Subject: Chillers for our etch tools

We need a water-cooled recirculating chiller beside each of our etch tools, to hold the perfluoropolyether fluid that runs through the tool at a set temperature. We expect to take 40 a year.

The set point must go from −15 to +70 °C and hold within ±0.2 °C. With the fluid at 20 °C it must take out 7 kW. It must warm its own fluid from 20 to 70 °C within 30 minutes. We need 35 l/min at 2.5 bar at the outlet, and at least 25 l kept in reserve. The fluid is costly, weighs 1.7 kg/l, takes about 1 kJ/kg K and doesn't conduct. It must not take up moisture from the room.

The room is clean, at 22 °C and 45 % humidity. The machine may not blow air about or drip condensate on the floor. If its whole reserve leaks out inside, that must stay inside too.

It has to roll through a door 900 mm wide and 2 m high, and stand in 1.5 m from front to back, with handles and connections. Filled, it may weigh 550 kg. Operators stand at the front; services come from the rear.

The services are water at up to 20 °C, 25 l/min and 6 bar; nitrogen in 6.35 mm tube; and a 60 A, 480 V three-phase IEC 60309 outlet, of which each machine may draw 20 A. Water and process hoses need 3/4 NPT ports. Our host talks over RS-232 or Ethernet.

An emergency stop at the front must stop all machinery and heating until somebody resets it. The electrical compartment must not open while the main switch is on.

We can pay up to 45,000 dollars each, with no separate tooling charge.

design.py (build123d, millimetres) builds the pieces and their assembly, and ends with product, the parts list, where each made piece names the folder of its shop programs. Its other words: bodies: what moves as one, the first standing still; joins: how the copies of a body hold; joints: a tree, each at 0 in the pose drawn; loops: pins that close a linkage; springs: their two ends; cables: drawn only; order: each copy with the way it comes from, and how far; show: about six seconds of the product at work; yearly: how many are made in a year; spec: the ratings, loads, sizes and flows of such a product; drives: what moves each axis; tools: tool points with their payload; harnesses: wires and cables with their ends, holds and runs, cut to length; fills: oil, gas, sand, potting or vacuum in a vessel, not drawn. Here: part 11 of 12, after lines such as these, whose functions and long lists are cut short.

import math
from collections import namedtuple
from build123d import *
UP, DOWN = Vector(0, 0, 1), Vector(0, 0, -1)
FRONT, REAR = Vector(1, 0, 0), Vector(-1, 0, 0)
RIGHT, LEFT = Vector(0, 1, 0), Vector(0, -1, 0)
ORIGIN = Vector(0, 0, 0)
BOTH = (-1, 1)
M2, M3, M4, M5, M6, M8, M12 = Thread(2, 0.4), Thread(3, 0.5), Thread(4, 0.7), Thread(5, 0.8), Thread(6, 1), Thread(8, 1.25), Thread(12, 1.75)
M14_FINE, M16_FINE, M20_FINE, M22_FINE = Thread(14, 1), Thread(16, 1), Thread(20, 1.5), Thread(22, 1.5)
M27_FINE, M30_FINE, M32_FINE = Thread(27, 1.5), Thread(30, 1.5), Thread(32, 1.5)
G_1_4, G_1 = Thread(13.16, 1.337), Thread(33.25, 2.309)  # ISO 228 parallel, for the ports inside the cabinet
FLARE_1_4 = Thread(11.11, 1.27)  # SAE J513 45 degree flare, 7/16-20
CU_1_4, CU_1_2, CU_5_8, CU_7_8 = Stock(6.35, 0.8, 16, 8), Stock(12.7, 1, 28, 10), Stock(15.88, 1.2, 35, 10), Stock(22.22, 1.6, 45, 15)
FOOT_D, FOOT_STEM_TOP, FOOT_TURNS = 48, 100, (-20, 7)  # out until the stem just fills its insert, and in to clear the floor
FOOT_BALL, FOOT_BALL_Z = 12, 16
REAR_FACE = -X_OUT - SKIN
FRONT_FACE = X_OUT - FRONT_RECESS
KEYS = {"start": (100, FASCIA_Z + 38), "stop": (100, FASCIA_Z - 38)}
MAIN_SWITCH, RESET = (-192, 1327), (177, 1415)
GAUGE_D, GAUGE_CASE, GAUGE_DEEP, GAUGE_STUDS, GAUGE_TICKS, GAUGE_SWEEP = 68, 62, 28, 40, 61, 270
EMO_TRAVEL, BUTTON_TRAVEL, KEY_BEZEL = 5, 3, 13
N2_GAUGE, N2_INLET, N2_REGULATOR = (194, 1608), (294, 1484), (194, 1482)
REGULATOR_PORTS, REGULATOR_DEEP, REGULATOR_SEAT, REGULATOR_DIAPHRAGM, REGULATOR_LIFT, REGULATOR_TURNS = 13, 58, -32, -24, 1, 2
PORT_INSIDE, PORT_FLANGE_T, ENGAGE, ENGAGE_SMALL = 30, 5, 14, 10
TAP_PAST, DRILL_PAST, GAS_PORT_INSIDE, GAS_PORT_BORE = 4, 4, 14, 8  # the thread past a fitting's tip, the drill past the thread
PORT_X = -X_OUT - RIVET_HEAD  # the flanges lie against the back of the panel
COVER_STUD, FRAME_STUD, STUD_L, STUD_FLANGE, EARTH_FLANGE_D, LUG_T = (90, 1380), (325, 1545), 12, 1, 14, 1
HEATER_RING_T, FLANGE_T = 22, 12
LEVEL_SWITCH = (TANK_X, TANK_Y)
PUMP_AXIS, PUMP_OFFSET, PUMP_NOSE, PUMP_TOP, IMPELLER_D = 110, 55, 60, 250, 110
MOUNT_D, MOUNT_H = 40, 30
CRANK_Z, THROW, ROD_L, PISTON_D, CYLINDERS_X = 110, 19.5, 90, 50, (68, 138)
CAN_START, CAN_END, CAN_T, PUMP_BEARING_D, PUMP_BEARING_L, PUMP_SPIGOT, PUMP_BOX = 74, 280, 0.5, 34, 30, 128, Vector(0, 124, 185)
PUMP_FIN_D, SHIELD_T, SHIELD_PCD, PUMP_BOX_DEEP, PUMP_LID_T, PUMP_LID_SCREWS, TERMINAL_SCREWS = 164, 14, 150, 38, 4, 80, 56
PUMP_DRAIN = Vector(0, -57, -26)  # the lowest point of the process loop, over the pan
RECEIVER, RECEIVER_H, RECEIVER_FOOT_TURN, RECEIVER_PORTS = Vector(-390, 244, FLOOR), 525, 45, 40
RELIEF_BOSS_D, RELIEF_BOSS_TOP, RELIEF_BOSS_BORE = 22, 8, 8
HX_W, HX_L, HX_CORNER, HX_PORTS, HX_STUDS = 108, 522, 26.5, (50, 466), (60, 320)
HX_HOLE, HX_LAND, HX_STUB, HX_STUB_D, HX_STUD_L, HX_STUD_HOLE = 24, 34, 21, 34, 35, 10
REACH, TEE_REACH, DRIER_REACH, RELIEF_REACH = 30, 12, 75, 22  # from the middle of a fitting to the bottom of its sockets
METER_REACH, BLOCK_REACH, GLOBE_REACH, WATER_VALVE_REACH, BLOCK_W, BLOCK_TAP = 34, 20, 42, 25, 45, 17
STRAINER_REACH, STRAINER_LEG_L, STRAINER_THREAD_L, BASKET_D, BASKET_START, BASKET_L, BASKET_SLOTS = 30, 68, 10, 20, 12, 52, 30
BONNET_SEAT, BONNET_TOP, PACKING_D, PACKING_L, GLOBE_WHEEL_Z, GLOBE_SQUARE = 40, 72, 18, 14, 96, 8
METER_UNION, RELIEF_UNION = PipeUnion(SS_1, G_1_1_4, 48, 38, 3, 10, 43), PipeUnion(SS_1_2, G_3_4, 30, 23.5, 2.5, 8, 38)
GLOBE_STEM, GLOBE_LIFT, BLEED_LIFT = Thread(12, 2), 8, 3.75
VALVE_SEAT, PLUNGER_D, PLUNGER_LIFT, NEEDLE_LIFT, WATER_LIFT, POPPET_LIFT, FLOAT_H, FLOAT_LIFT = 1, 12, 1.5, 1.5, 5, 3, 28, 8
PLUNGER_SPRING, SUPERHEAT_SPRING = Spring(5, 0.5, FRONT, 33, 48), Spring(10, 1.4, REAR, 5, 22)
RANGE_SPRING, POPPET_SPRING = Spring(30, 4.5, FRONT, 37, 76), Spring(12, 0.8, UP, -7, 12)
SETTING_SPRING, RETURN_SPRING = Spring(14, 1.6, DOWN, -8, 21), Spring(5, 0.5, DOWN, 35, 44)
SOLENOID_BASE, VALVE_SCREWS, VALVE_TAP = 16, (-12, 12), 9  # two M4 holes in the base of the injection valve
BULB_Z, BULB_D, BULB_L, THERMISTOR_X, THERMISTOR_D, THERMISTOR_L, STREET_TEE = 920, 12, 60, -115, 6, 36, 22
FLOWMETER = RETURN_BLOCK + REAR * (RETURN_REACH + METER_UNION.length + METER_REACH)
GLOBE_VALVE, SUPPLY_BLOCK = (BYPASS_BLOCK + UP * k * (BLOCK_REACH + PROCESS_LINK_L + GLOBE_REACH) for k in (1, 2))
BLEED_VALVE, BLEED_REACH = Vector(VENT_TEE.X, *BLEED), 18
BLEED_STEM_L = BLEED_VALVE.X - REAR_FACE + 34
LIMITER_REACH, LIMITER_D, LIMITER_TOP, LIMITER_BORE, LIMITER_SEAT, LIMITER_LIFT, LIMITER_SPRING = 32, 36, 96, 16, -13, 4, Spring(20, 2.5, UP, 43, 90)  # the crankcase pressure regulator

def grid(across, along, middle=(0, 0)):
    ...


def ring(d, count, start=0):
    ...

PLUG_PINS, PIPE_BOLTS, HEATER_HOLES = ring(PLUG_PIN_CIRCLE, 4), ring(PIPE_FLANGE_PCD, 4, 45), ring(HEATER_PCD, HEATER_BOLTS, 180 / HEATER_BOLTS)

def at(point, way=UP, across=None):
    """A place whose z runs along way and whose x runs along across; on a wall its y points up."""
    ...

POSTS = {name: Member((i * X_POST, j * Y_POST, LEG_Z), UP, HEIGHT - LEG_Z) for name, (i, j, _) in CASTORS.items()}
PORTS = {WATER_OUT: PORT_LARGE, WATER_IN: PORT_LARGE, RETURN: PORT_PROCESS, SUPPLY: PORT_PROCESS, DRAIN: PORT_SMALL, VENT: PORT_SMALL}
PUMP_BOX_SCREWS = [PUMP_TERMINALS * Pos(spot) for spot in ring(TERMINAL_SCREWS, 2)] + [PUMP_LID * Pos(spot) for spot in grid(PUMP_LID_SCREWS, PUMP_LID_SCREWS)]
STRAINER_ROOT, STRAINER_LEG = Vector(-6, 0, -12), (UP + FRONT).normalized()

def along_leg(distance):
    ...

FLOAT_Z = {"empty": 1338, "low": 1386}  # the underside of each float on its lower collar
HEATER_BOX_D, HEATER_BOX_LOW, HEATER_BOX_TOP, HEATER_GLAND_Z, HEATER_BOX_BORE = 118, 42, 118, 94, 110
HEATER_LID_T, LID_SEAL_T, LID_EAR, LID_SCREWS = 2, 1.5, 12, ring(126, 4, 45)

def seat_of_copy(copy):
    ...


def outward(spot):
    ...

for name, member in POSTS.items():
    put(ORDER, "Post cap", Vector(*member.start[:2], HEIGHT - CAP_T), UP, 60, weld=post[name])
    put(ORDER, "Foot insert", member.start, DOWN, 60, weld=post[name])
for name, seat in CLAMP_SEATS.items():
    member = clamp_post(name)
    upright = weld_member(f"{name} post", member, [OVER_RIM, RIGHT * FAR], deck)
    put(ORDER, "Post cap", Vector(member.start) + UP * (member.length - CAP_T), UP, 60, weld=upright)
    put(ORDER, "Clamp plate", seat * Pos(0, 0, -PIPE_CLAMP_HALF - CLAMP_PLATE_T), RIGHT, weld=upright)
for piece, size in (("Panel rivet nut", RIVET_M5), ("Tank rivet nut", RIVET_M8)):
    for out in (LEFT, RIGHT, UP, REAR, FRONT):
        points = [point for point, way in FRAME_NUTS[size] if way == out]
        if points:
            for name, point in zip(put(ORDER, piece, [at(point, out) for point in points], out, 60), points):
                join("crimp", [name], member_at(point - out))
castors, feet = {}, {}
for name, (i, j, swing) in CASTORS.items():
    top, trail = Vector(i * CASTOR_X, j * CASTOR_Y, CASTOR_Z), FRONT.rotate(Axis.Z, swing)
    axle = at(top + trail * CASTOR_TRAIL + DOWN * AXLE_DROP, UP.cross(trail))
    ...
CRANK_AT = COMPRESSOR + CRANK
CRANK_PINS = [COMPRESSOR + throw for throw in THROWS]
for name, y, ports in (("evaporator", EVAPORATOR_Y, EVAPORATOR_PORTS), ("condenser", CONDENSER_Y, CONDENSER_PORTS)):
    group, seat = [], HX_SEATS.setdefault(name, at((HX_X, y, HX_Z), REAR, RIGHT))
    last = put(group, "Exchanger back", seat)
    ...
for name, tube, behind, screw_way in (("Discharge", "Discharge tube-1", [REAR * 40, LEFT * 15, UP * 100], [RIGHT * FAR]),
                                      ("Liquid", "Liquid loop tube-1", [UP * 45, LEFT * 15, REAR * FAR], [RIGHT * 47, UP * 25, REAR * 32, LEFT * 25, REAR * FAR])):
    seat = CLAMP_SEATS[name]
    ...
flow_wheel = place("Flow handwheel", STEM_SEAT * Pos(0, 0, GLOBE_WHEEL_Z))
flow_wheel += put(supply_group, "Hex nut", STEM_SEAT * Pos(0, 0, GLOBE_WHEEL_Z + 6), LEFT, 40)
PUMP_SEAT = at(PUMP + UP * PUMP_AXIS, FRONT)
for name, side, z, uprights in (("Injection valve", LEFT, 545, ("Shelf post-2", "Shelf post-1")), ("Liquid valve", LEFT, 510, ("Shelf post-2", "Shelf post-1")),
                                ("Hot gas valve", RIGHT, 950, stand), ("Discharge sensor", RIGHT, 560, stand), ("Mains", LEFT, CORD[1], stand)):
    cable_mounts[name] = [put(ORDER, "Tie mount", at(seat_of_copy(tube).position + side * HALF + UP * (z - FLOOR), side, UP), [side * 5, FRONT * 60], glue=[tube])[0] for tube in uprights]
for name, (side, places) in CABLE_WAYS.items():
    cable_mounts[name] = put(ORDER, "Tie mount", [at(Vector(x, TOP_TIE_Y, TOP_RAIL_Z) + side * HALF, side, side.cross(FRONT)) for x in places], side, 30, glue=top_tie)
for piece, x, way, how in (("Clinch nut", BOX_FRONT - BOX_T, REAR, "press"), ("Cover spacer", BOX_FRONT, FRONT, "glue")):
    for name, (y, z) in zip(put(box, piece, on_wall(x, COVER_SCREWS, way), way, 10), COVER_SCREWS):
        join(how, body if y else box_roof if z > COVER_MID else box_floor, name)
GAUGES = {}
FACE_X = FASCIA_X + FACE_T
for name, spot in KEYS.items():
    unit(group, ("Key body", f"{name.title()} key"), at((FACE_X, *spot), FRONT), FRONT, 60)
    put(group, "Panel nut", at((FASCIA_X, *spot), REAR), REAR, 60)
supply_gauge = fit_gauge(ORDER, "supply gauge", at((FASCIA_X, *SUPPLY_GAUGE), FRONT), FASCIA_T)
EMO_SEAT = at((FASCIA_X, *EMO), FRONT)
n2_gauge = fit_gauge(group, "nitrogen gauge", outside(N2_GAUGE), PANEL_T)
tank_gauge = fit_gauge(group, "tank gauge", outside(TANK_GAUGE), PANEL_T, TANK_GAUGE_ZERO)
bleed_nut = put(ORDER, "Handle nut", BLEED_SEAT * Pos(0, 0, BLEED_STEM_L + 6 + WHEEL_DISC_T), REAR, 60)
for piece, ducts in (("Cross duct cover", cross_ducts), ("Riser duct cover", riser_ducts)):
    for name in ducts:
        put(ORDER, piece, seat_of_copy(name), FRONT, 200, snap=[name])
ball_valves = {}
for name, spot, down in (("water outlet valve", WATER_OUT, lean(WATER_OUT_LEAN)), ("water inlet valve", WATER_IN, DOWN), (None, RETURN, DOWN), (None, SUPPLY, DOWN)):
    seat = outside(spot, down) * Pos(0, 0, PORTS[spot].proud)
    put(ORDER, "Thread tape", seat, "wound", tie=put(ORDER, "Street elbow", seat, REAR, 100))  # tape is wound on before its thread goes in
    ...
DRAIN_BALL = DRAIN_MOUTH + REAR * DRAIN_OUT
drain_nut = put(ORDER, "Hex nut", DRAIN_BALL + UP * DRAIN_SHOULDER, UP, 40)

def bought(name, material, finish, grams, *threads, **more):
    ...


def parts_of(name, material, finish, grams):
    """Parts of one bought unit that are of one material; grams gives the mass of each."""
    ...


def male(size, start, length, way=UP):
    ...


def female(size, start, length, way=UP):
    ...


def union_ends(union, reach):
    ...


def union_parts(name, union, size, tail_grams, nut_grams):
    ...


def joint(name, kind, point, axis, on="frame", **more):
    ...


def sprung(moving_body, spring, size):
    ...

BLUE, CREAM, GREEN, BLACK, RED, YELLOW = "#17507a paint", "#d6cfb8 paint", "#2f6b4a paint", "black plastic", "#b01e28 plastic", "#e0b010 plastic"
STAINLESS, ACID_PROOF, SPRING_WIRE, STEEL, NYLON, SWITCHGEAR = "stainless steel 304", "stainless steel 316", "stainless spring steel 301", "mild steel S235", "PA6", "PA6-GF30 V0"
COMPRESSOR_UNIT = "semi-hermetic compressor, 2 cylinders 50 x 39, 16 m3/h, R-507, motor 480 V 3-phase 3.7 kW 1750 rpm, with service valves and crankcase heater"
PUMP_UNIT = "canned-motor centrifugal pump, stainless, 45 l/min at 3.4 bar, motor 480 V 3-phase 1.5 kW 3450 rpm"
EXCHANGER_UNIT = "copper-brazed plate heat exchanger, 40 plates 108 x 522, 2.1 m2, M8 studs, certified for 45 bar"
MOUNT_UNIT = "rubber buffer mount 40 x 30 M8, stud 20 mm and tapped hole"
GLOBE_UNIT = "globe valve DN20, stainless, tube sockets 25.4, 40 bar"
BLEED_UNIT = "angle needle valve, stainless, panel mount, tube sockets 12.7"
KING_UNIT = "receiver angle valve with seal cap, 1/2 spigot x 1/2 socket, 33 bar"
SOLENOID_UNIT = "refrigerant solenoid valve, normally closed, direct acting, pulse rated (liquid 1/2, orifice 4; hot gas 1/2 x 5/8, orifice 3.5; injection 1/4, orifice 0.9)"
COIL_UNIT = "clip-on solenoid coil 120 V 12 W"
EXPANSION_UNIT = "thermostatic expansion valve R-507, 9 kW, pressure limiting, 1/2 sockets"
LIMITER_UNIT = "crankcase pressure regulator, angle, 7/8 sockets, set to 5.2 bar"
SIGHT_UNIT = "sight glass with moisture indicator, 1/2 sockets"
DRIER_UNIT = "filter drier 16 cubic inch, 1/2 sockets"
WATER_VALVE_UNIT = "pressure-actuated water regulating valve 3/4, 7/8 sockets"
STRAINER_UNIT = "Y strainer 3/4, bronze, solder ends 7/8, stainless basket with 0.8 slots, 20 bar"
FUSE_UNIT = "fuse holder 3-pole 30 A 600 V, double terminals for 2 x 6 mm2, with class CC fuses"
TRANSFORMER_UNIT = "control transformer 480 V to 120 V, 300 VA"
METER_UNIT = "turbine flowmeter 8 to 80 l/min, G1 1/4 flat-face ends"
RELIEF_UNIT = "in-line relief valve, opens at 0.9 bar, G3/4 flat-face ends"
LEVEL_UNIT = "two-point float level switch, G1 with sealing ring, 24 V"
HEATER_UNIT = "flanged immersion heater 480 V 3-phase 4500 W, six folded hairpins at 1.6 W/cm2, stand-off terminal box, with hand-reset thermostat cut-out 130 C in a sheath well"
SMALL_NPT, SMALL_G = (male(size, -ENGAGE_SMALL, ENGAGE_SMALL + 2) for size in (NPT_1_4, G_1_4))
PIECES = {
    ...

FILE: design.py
    **parts_of(COMPRESSOR_UNIT, SWITCHGEAR, BLACK, {"Compressor terminal box": 120, "Compressor terminal lid": 85, "Compressor terminal board": 55}),
    **parts_of(COMPRESSOR_UNIT, "steel", "brass", {"Suction service valve": 520, "Discharge service valve": 500}),
    "Main bearing": bought(COMPRESSOR_UNIT, "bronze", "bronze", 90),
    "Oil glass": bought(COMPRESSOR_UNIT, "glass", "clear", 9),
    "Crankcase heater": bought(COMPRESSOR_UNIT, STAINLESS, "stainless", 60),
    "Mount stud plate": bought(MOUNT_UNIT, "zinc steel", "zinc steel", 28, male(M8, -20, 20)),
    "Mount rubber": bought(MOUNT_UNIT, "rubber NR", "black rubber", 36),
    "Mount nut plate": bought(MOUNT_UNIT, "zinc steel", "zinc steel", 28, female(M8, MOUNT_H - 10, 10)),
    "Pump casing": bought(PUMP_UNIT, ACID_PROOF, "stainless", 4600, *[female(M8, (u, v, -PUMP_NOSE), FLANGE_T) for u, v in PIPE_BOLTS],
                          *[female(M8, (PUMP_OFFSET + u, PUMP_TOP - PUMP_AXIS, v), FLANGE_T, LEFT) for u, v in PIPE_BOLTS], female(G_1_4, PUMP_DRAIN, ENGAGE)),
    "Pump motor": bought(PUMP_UNIT, ACID_PROOF, "grey paint", 16500, *[female(M4, screw.position, 8, LEFT) for screw in PUMP_BOX_SCREWS],
                         *[female(M6, (x, y, CAN_END), SHIELD_T, DOWN) for x, y in ring(SHIELD_PCD, 6)]),
    "Pump shaft": bought(PUMP_UNIT, ACID_PROOF, "stainless", 780, male(M12, 0, 9, DOWN)),
    "Impeller nut": bought(PUMP_UNIT, ACID_PROOF, "stainless", 8, female(M12, 0, 6)),
    **parts_of(PUMP_UNIT, ACID_PROOF, "grey paint", {"Pump end shield": 3200, "Pump terminal lid": 320}),
    **parts_of(PUMP_UNIT, ACID_PROOF, "stainless", {"Pump can": 180, "Pump collar": 38, "Impeller": 670}),
    **parts_of(PUMP_UNIT, "electrical steel M400-50A", "steel", {"Pump stator": 10900, "Pump rotor": 3380}),
    "Pump bearing": bought(PUMP_UNIT, "graphite", "dark grey plastic", 32),
    "Pump O ring": bought(PUMP_UNIT, "rubber EPDM", "black rubber", 4),
    "Pump terminal board": bought(PUMP_UNIT, SWITCHGEAR, BLACK, 55),
    **parts_of(EXCHANGER_UNIT, ACID_PROOF, "stainless", {"Evaporator front": 2100, "Condenser front": 2150, "Channel plate": 197}),
    "Exchanger back": bought(EXCHANGER_UNIT, ACID_PROOF, "stainless", 1850, *[male(M8, (u, v, 0), HX_STUD_L, DOWN) for u, v in grid(*HX_STUDS)]),
    "Receiver": bought("upright liquid receiver 9.5 l, 168 x 525, 5/8 inlet, 1/2 outlet, G1/4 relief port, certified for 33 bar", "steel", "black paint", 9600,
                       female(G_1_4, (0, RECEIVER_PORTS, RECEIVER_H + RELIEF_BOSS_TOP), ENGAGE_SMALL + TAP_PAST, DOWN)),
    "Accumulator": bought("suction accumulator 3.3 l, 127 x 335, 7/8 sockets, certified for 25 bar", "steel", "black paint", 4700),
    "King valve": bought(KING_UNIT, "brass", "brass", 177, male(M16_FINE, 16, 12), male(FLARE_1_4, 12, 7, REAR)),
    "Flare nut": bought("flare nut 1/4 SAE on the water valve's capillary", "brass", "brass", 20, female(FLARE_1_4, 13, 6, REAR)),
    "King valve cap": bought(KING_UNIT, "brass", "brass", 30, female(M16_FINE, 16, 14)),
    "Safety valve": bought("refrigerant safety valve 31 bar, G1/4 form E x 3/8 flare", "brass", "brass", 100, SMALL_G),
    "Hot gas tee": bought("copper tee 5/8 x 5/8 x 1/2", "copper", "copper", 45),
    "Liquid tee": bought("copper tee 1/2 x 1/2 x 1/4", "copper", "copper", 30),
    "Suction tee": bought("copper tee 7/8 x 7/8 x 1/4", "copper", "copper", 70),
    "Vent tee": bought("socket-weld tube tee 12.7", STAINLESS, "stainless", 40),
    **parts_of(SOLENOID_UNIT, "brass", "brass", {"Liquid solenoid valve": 300, "Hot gas valve": 300}),
    "Injection valve": bought(SOLENOID_UNIT, "brass", "brass", 300, *[female(M4, (-SOLENOID_BASE, 0, z), VALVE_TAP, FRONT) for z in VALVE_SCREWS]),
    **parts_of(SOLENOID_UNIT, "stainless steel 430", "stainless", {"Armature tube": 30, "Solenoid plunger": 34}),
    "Plunger spring": bought(SOLENOID_UNIT, SPRING_WIRE, "stainless", 0.3),
    "Solenoid coil": bought(COIL_UNIT, SWITCHGEAR, BLACK, 230),
    **parts_of(EXPANSION_UNIT, "brass", "brass", {"Expansion valve": 290, "Superheat screw": 11}),
    **parts_of(EXPANSION_UNIT, STAINLESS, "stainless", {"Expansion diaphragm": 4, "Expansion needle": 7}),
    "Superheat spring": bought(EXPANSION_UNIT, SPRING_WIRE, "stainless", 2),
    "Expansion bulb": bought("sensing bulb 12 x 60 on the expansion valve's capillary", "copper", "copper", 21),
    "Bulb capillary": bought("soft copper capillary 2.5 x 1, 0.4 m, comes on the expansion valve", "copper", "copper", 15, flexible=True),
    "Water valve capillary": bought("soft copper capillary 2.5 x 1, 0.7 m, comes on the water valve", "copper", "copper", 25, flexible=True),
    "Bulb strap": bought("bulb clip, copper strap 10 x 0.4", "copper", "copper", 3.3, flexible=True),
    "Capillary clip": bought("P-clip for tube 2.5, nylon, hole 5.3", NYLON, BLACK, 0.5, flexible=True),
    "Discharge sensor": bought("strap-on NTC temperature sensor 10k, 6 x 36, to 150 C", STAINLESS, "stainless", 6),
    "Discharge sensor strap": bought("sensor clip, copper strap 10 x 0.4", "copper", "copper", 2.2, flexible=True),
    "Sight glass": bought(SIGHT_UNIT, "brass", "brass", 170),
    "Sight window": bought(SIGHT_UNIT, "glass", "clear", 5),
    "Filter drier": bought(DRIER_UNIT, "steel", "#28407a paint", 510),
    "Drier core": bought(DRIER_UNIT, "ceramic", "#cdbb94 paint", 210),
    "Vibration absorber": bought("refrigerant vibration absorber, 5/8 sockets, 248 long, 44 bar", STAINLESS, "stainless", 260),
    "Suction absorber": bought("refrigerant vibration absorber, 7/8 sockets, 274 long, 40 bar", STAINLESS, "stainless", 420),

    **parts_of(LIMITER_UNIT, "brass", "brass", {"Suction regulator": 720, "Suction poppet": 65}),
    "Suction spring": bought(LIMITER_UNIT, SPRING_WIRE, "stainless", 20),
    "Feed bellows": bought("metal bellows expansion joint DN20, tube sockets 25.4, 6 mm each way, 25 N/mm, 6 bar", ACID_PROOF, "stainless", 160),
    **{f"{name} clamp half": bought(f"pipe clamp body DIN 3015-1, group 2, bore {stock.d}, half", grade, BLACK, 18)
       for name, stock, grade in (("Discharge", CU_5_8, "PA6-GF30"), ("Liquid", CU_1_2, NYLON))},  # the discharge line reaches 120 C
    "Clamp cover": bought("cover plate DIN 3015-1, group 2", "zinc steel", "zinc steel", 28),
    **parts_of(WATER_VALVE_UNIT, "brass", "brass", {"Water regulating valve": 750, "Water valve stem": 70, "Water valve bellows": 23}),
    **parts_of(WATER_VALVE_UNIT, "zinc steel", "zinc steel", {"Range spring housing": 165, "Range screw": 37}),
    "Range spring": bought(WATER_VALVE_UNIT, SPRING_WIRE, "stainless", 70),
    "Strainer body": bought(STRAINER_UNIT, "bronze", "bronze", 400, female(M27_FINE, along_leg(STRAINER_LEG_L), STRAINER_THREAD_L, -STRAINER_LEG)),
    "Strainer basket": bought(STRAINER_UNIT, STAINLESS, "stainless", 9),
    "Strainer cap": bought(STRAINER_UNIT, "brass", "brass", 80, male(M27_FINE, STRAINER_LEG_L - STRAINER_THREAD_L, STRAINER_THREAD_L)),
    "Flowmeter": bought(METER_UNIT, ACID_PROOF, "stainless", 560, female(M16_FINE, 13, 13, FRONT), *union_ends(METER_UNION, METER_REACH)),
    **union_parts("Meter", METER_UNION, "G1 1/4", 55, 90),
    **parts_of(METER_UNIT, ACID_PROOF, "stainless", {"Flow turbine": 8, "Flow straightener": 15}),
    "Flow pickup": bought("pulse pickup sensor for the turbine flowmeter, M16 x 1, 24 V", STAINLESS, "stainless", 70, male(M16_FINE, 13, 13, FRONT)),
    "Relief valve": bought(RELIEF_UNIT, ACID_PROOF, "stainless", 150, *union_ends(RELIEF_UNION, RELIEF_REACH)),
    "Relief poppet": bought(RELIEF_UNIT, ACID_PROOF, "stainless", 10),
    **union_parts("Relief", RELIEF_UNION, "G3/4", 19, 35),
    "Poppet spring": bought(RELIEF_UNIT, SPRING_WIRE, "stainless", 1),
    "Globe valve body": bought(GLOBE_UNIT, ACID_PROOF, "stainless", 1150, female(M30_FINE, BONNET_SEAT - ENGAGE, ENGAGE, FRONT)),
    "Globe valve bonnet": bought(GLOBE_UNIT, ACID_PROOF, "stainless", 200, male(M30_FINE, BONNET_SEAT - ENGAGE + 2, ENGAGE - 2), male(M22_FINE, BONNET_TOP - ENGAGE, ENGAGE), female(GLOBE_STEM, 20, 32)),
    "Stem packing": bought(GLOBE_UNIT, "PTFE", "white plastic", 4),
    "Packing nut": bought(GLOBE_UNIT, ACID_PROOF, "stainless", 42, female(M22_FINE, BONNET_TOP - 10, 11)),
    "Flow handwheel": bought(GLOBE_UNIT, "aluminium", "#d02838 paint", 42),
    "Globe valve stem": bought(GLOBE_UNIT, ACID_PROOF, "stainless", 105, male(GLOBE_STEM, 22, 34), male(M8, GLOBE_WHEEL_Z + 6, 9)),
    "Bleed valve body": bought(BLEED_UNIT, ACID_PROOF, "stainless", 300, male(M16_FINE, BLEED_VALVE.X - PORT_X, 14), female(M8, 30, 30)),
    "Bleed valve stem": bought(BLEED_UNIT, ACID_PROOF, "stainless", 50, male(M8, 20, 50), male(M5, BLEED_STEM_L + 6, 7)),
    "Bleed valve wheel": bought("valve handwheel 45, square 5.5", "aluminium", "#d02838 paint", 14),
    "Bleed wheel disc": bought("handwheel disc 24 x 5.3", "aluminium", "aluminium", 0.6),
    "Handle nut": bought("valve handle nut M5, 11 across flats", "brass", "brass", 3, female(M5, 0, 4)),
    "Panel nut": bought("panel nut M16 x 1", "brass", "brass", 5, female(M16_FINE, 0, 4)),
    "Temperature probe": bought("Pt100 temperature probe, class A, G1/4 form E", ACID_PROOF, "stainless", 50, SMALL_G),
    "Overtemperature switch": bought(HEATER_UNIT, ACID_PROOF, "stainless", 90),
    "High pressure switch": bought("pressure switch, opens above 26 bar, hand reset, 1/4 NPT", "brass", RED, 70, SMALL_NPT),
    "Low pressure switch": bought("pressure switch, opens below 0.5 bar, closes again at 1.2 bar, 1/4 NPT", "brass", "blue plastic", 70, SMALL_NPT),
    "Pipe plug": bought("hexagon plug G1/4 form E", ACID_PROOF, "stainless", 30, SMALL_G),
    "Leak sensor": bought("optical leak sensor 24 V, PNP, on when dry", "PP", "white plastic", 25),
    "Pressure transmitter": bought("pressure sensor 0 to 7 bar, 4 to 20 mA, 24 V, G1/4 form E", ACID_PROOF, "stainless", 80, SMALL_G),
    "Street tee": bought("adjustable street tee G1/4 with lock nut", ACID_PROOF, "stainless", 125, SMALL_G, *[female(G_1_4, (UP + way) * STREET_TEE, ENGAGE_SMALL + 2, -way) for way in (UP, FRONT)]),
    "Level switch": bought(LEVEL_UNIT, ACID_PROOF, "stainless", 310, male(G_1, -ENGAGE, ENGAGE + 2)),
    "Level float": bought(LEVEL_UNIT, ACID_PROOF, "stainless", 10),
    "Immersion heater": bought(HEATER_UNIT, ACID_PROOF, "stainless", 3400, *[female(M4, (x, y, HEATER_BOX_TOP), LID_EAR, DOWN) for x, y in LID_SCREWS]),
    "Heater lid": bought(HEATER_UNIT, ACID_PROOF, "stainless", 180),
    "Heater lid seal": bought(HEATER_UNIT, "silicone", "red rubber", 2),
    "Heater hairpin": bought(HEATER_UNIT, ACID_PROOF, "stainless", 520),
    **{name + " lagging": bought("closed-cell EPDM foam insulation tape 50 x 3, wound 13 to 19 thick", "foam", "black rubber", grams)
       for name, grams in (("Evaporator", 930), ("Pump", 490), ("End shield", 60), ("Heater", 60), ("Drain", 21), ("Level", 9), ("Foot", 4))},

    "Mounting rail": bought("DIN rail 35 x 7.5 x 480", "zinc steel", "zinc steel", 165),
    "Fuse holder": bought(FUSE_UNIT, SWITCHGEAR, "light grey plastic", 166),
    "Fuse cartridge": bought(FUSE_UNIT, "ceramic", "nickel", 8),
    "Contactor": bought("contactor 3-pole 25 A, coil 24 V DC, auxiliary 1 NO and 1 NC mirror contact", SWITCHGEAR, "light grey plastic", 380),
    "Overload relay": bought("motor overload relay 3-pole 2.5 to 10 A, hand reset, rail mount", SWITCHGEAR, "dark grey plastic", 220),
    "Safety relay": bought("safety relay 24 V, two channels, feedback loop, 4 NO 250 V 6 A and a signal contact", SWITCHGEAR, YELLOW, 190),
    "Power supply": bought("rail power supply 24 V 5 A 120 W", "aluminium", "aluminium", 600),
    "Interface relay": bought("solid-state interface relay, 24 V in, MOSFET output for 240 V AC or DC, 2 A", SWITCHGEAR, "green plastic", 30),
    "Power terminal": bought("rail terminal 10 mm2 57 A", SWITCHGEAR, "grey plastic", 18),
    "Earth terminal": bought("rail earth terminal 10 mm2", SWITCHGEAR, "#8cb82c plastic", 30),
    "Control breaker": bought("miniature circuit breaker 1-pole C 2 A 240 V", SWITCHGEAR, "light grey plastic", 110),
    "End clamp": bought("screw end stop for 35 mm rail", NYLON, "grey plastic", 12),
    "Signal terminal": bought("rail terminal 4 mm2 32 A", SWITCHGEAR, "grey plastic", 9),
    "Solid state relay": bought("solid state relay 25 A, 48 to 660 V AC, control 3 to 32 V DC", SWITCHGEAR, BLACK, 100),
    "Control transformer": bought(TRANSFORMER_UNIT, "electrical steel M400-50A", "dark grey paint", 4100),
    "Transformer winding": bought(TRANSFORMER_UNIT, "copper", "copper", 1045),
    "Earth bar": bought("earth bar, 7 ways to 16 mm2", "brass", "brass", 110),
    **{level + " duct": bought("slotted wiring duct 40 x 60 x 500", "PVC", "grey plastic", 170) for level in ("Upper", "Middle", "Lower")},
    "Riser duct": bought("slotted wiring duct 40 x 60 x 760", "PVC", "grey plastic", 260),
    "Cross duct cover": bought("wiring duct cover 40 x 500", "PVC", "grey plastic", 55),
    "Riser duct cover": bought("wiring duct cover 40 x 760", "PVC", "grey plastic", 85),
    "Earth stud": bought("earthing weld stud M5 x 12, flange 14, coppered steel", "steel", "copper", 3, male(M5, STUD_FLANGE, STUD_L - STUD_FLANGE)),
    "Cover earth stud": bought("earthing weld stud M5 x 12, flange 14, aluminium", "aluminium 5052-H32", "aluminium", 1, male(M5, STUD_FLANGE, STUD_L - STUD_FLANGE)),
    "Small nut": {"bought": "ISO4032 M5"},
}

BODIES = {
    "frame": [],
    "compressor": ["Crankshaft-1", "Compressor rotor-1", "Rotor key-1", "Crank collar-1", "Oil slinger-1"],
    "pump": ["Pump shaft-1", "Pump rotor-1", "Pump collar-1", "Pump collar-2", "Impeller-1", "Impeller nut-1"],
    "flowmeter": ["Flow turbine-1"],
    "main switch": ["Main switch handle-1", "Padlock hasp-1", "Main switch shaft-1"],
    "emergency stop": ["Emergency stop head-1"],
    "reset": ["Reset button cap-1"],
    "start": ["Start key-1"],
    "stop": ["Stop key-1"],
    "drain valve": ["Drain valve stem-1", *drain_nut],
    "bleed valve": ["Bleed valve stem-1", "Bleed valve wheel-1", "Bleed wheel disc-1", *bleed_nut],
    "flow valve": ["Globe valve stem-1", *flow_wheel],
    "nitrogen regulator": ["Regulator knob-1", "Regulator screw-1"],
}
JOINTS = [
    joint("compressor", "hinge", CRANK_AT, FRONT),
    joint("pump", "hinge", PUMP_SEAT.position, FRONT),
    joint("flowmeter", "hinge", FLOWMETER, FRONT, holds_by="load"),
    joint("main switch", "hinge", (FRONT_FACE, *MAIN_SWITCH), REAR, range=[0, 90], holds_by=["Main switch shaft-1", "Disconnect switch-1"]),
    joint("emergency stop", "slide", EMO_SEAT.position, REAR, range=[0, EMO_TRAVEL]),
    joint("reset", "slide", (FRONT_FACE, *RESET), REAR, range=[0, BUTTON_TRAVEL]),
    *[joint(name, "slide", (FACE_X, *spot), REAR, range=[0, BUTTON_TRAVEL]) for name, spot in KEYS.items()],
    joint("drain valve", "hinge", DRAIN_BALL, UP, range=[0, 90], holds_by=["Drain valve stem-1", "Drain valve body-1"]),
    joint("bleed valve", "screw", BLEED_VALVE, REAR, pitch=M8.pitch, range=[0, 360 * BLEED_LIFT / M8.pitch]),
    joint("flow valve", "screw", GLOBE_VALVE, LEFT, pitch=GLOBE_STEM.pitch, range=[-360 * GLOBE_LIFT / GLOBE_STEM.pitch, 0]),
    joint("nitrogen regulator", "screw", (REAR_FACE, *N2_REGULATOR), FRONT, pitch=M6.pitch, range=[s * 360 * REGULATOR_TURNS for s in BOTH]),
]
LOOPS, SOLENOIDS = [], ("liquid valve", "injection valve", "hot gas valve")
SPRINGS = [sprung("nitrogen regulator", "Regulator setting spring-1", SETTING_SPRING)]
LIFTS = {**dict.fromkeys(SOLENOIDS, PLUNGER_LIFT), "expansion valve": NEEDLE_LIFT, "water regulator": WATER_LIFT, "relief valve": POPPET_LIFT, "nitrogen poppet": REGULATOR_LIFT,
         "suction regulator": LIMITER_LIFT}
for name, moving, spring, size in (*[(name, f"Solenoid plunger-{k}", f"Plunger spring-{k}", PLUNGER_SPRING) for k, name in enumerate(SOLENOIDS, 1)],
                                   ("expansion valve", "Expansion needle-1", "Superheat spring-1", SUPERHEAT_SPRING),
                                   ("water regulator", "Water valve stem-1", "Range spring-1", RANGE_SPRING), ("relief valve", "Relief poppet-1", "Poppet spring-1", POPPET_SPRING),
                                   ("nitrogen poppet", "Regulator poppet-1", "Regulator return spring-1", RETURN_SPRING),
                                   ("suction regulator", "Suction poppet-1", "Suction spring-1", LIMITER_SPRING)):
    seat = seat_of_copy(moving) * at(ORIGIN, size.way)
    BODIES[name] = [moving]
    JOINTS.append(joint(name, "slide", seat.position, outward(seat), range=[0, LIFTS[name]]))
    SPRINGS.append(sprung(name, spring, size))
for k, (name, z) in enumerate(FLOAT_Z.items(), 1):
    BODIES[f"{name} float"] = [f"Level float-{k}"]
    JOINTS.append(joint(f"{name} float", "slide", (*LEVEL_SWITCH, z), UP, range=[0, FLOAT_LIFT], holds_by="load"))
for name, (pointer, seat, zero) in GAUGES.items():
    BODIES[name] = pointer
    JOINTS.append(joint(name, "hinge", seat.position, -outward(seat), range=[-zero, GAUGE_SWEEP - zero], holds_by="load"))
for name, (ball, seat, turning) in ball_valves.items():
    BODIES[name] = turning
    JOINTS.append(joint(name, "hinge", ball, REAR, range=[0, 90], holds_by=[turning[0], seat]))
for k, pin in enumerate(CRANK_PINS, 1):
    BODIES.update({f"rod {k}": [f"Connecting rod-{k}"], f"piston {k}": [f"Piston-{k}", f"Wrist pin-{k}"]})
    JOINTS += [joint(f"rod {k}", "hinge", pin, FRONT, on="compressor"), joint(f"piston {k}", "slide", pin + UP * ROD_L, UP)]
    LOOPS.append({"between": [f"rod {k}", f"piston {k}"], "at": list(pin + UP * ROD_L), "axis": list(FRONT)})
for name, (top, axle, (_, fork, wheel)) in castors.items():
    BODIES.update({f"{name} swivel": [fork], f"{name} wheel": [wheel], f"{name} foot": feet[name][:1], f"{name} pad": feet[name][1:]})
    JOINTS += [joint(f"{name} swivel", "hinge", top, UP), joint(f"{name} wheel", "hinge", axle.position, outward(axle), on=f"{name} swivel"),
               joint(f"{name} foot", "screw", POSTS[name].start, UP, pitch=M12.pitch, range=[360 * turns for turns in FOOT_TURNS]),  # screwed out, it jacks its corner
               joint(f"{name} pad", "hinge", (*POSTS[name].start[:2], FOOT_BALL_Z), UP, on=f"{name} foot")]


def in_mouth(spot):
    return [REAR_FACE - PORTS[spot].proud + ENGAGE + 3, *spot]


def lifted(*valves):
    return {name: LIFTS[name] for name in valves}


COMPRESSOR_RPM, PUMP_RPM, FLUID_LITRES, FLUID_DENSITY, CHARGE_LITRES, OIL_LITRES = 1750, 3450, 32, 1.7, 7.6, 1.5  # the charge fills 80% of the receiver

product = {
    "name": "Water-cooled process chiller",
    "yearly": 40,
    "pieces": PIECES,
    "bodies": BODIES,
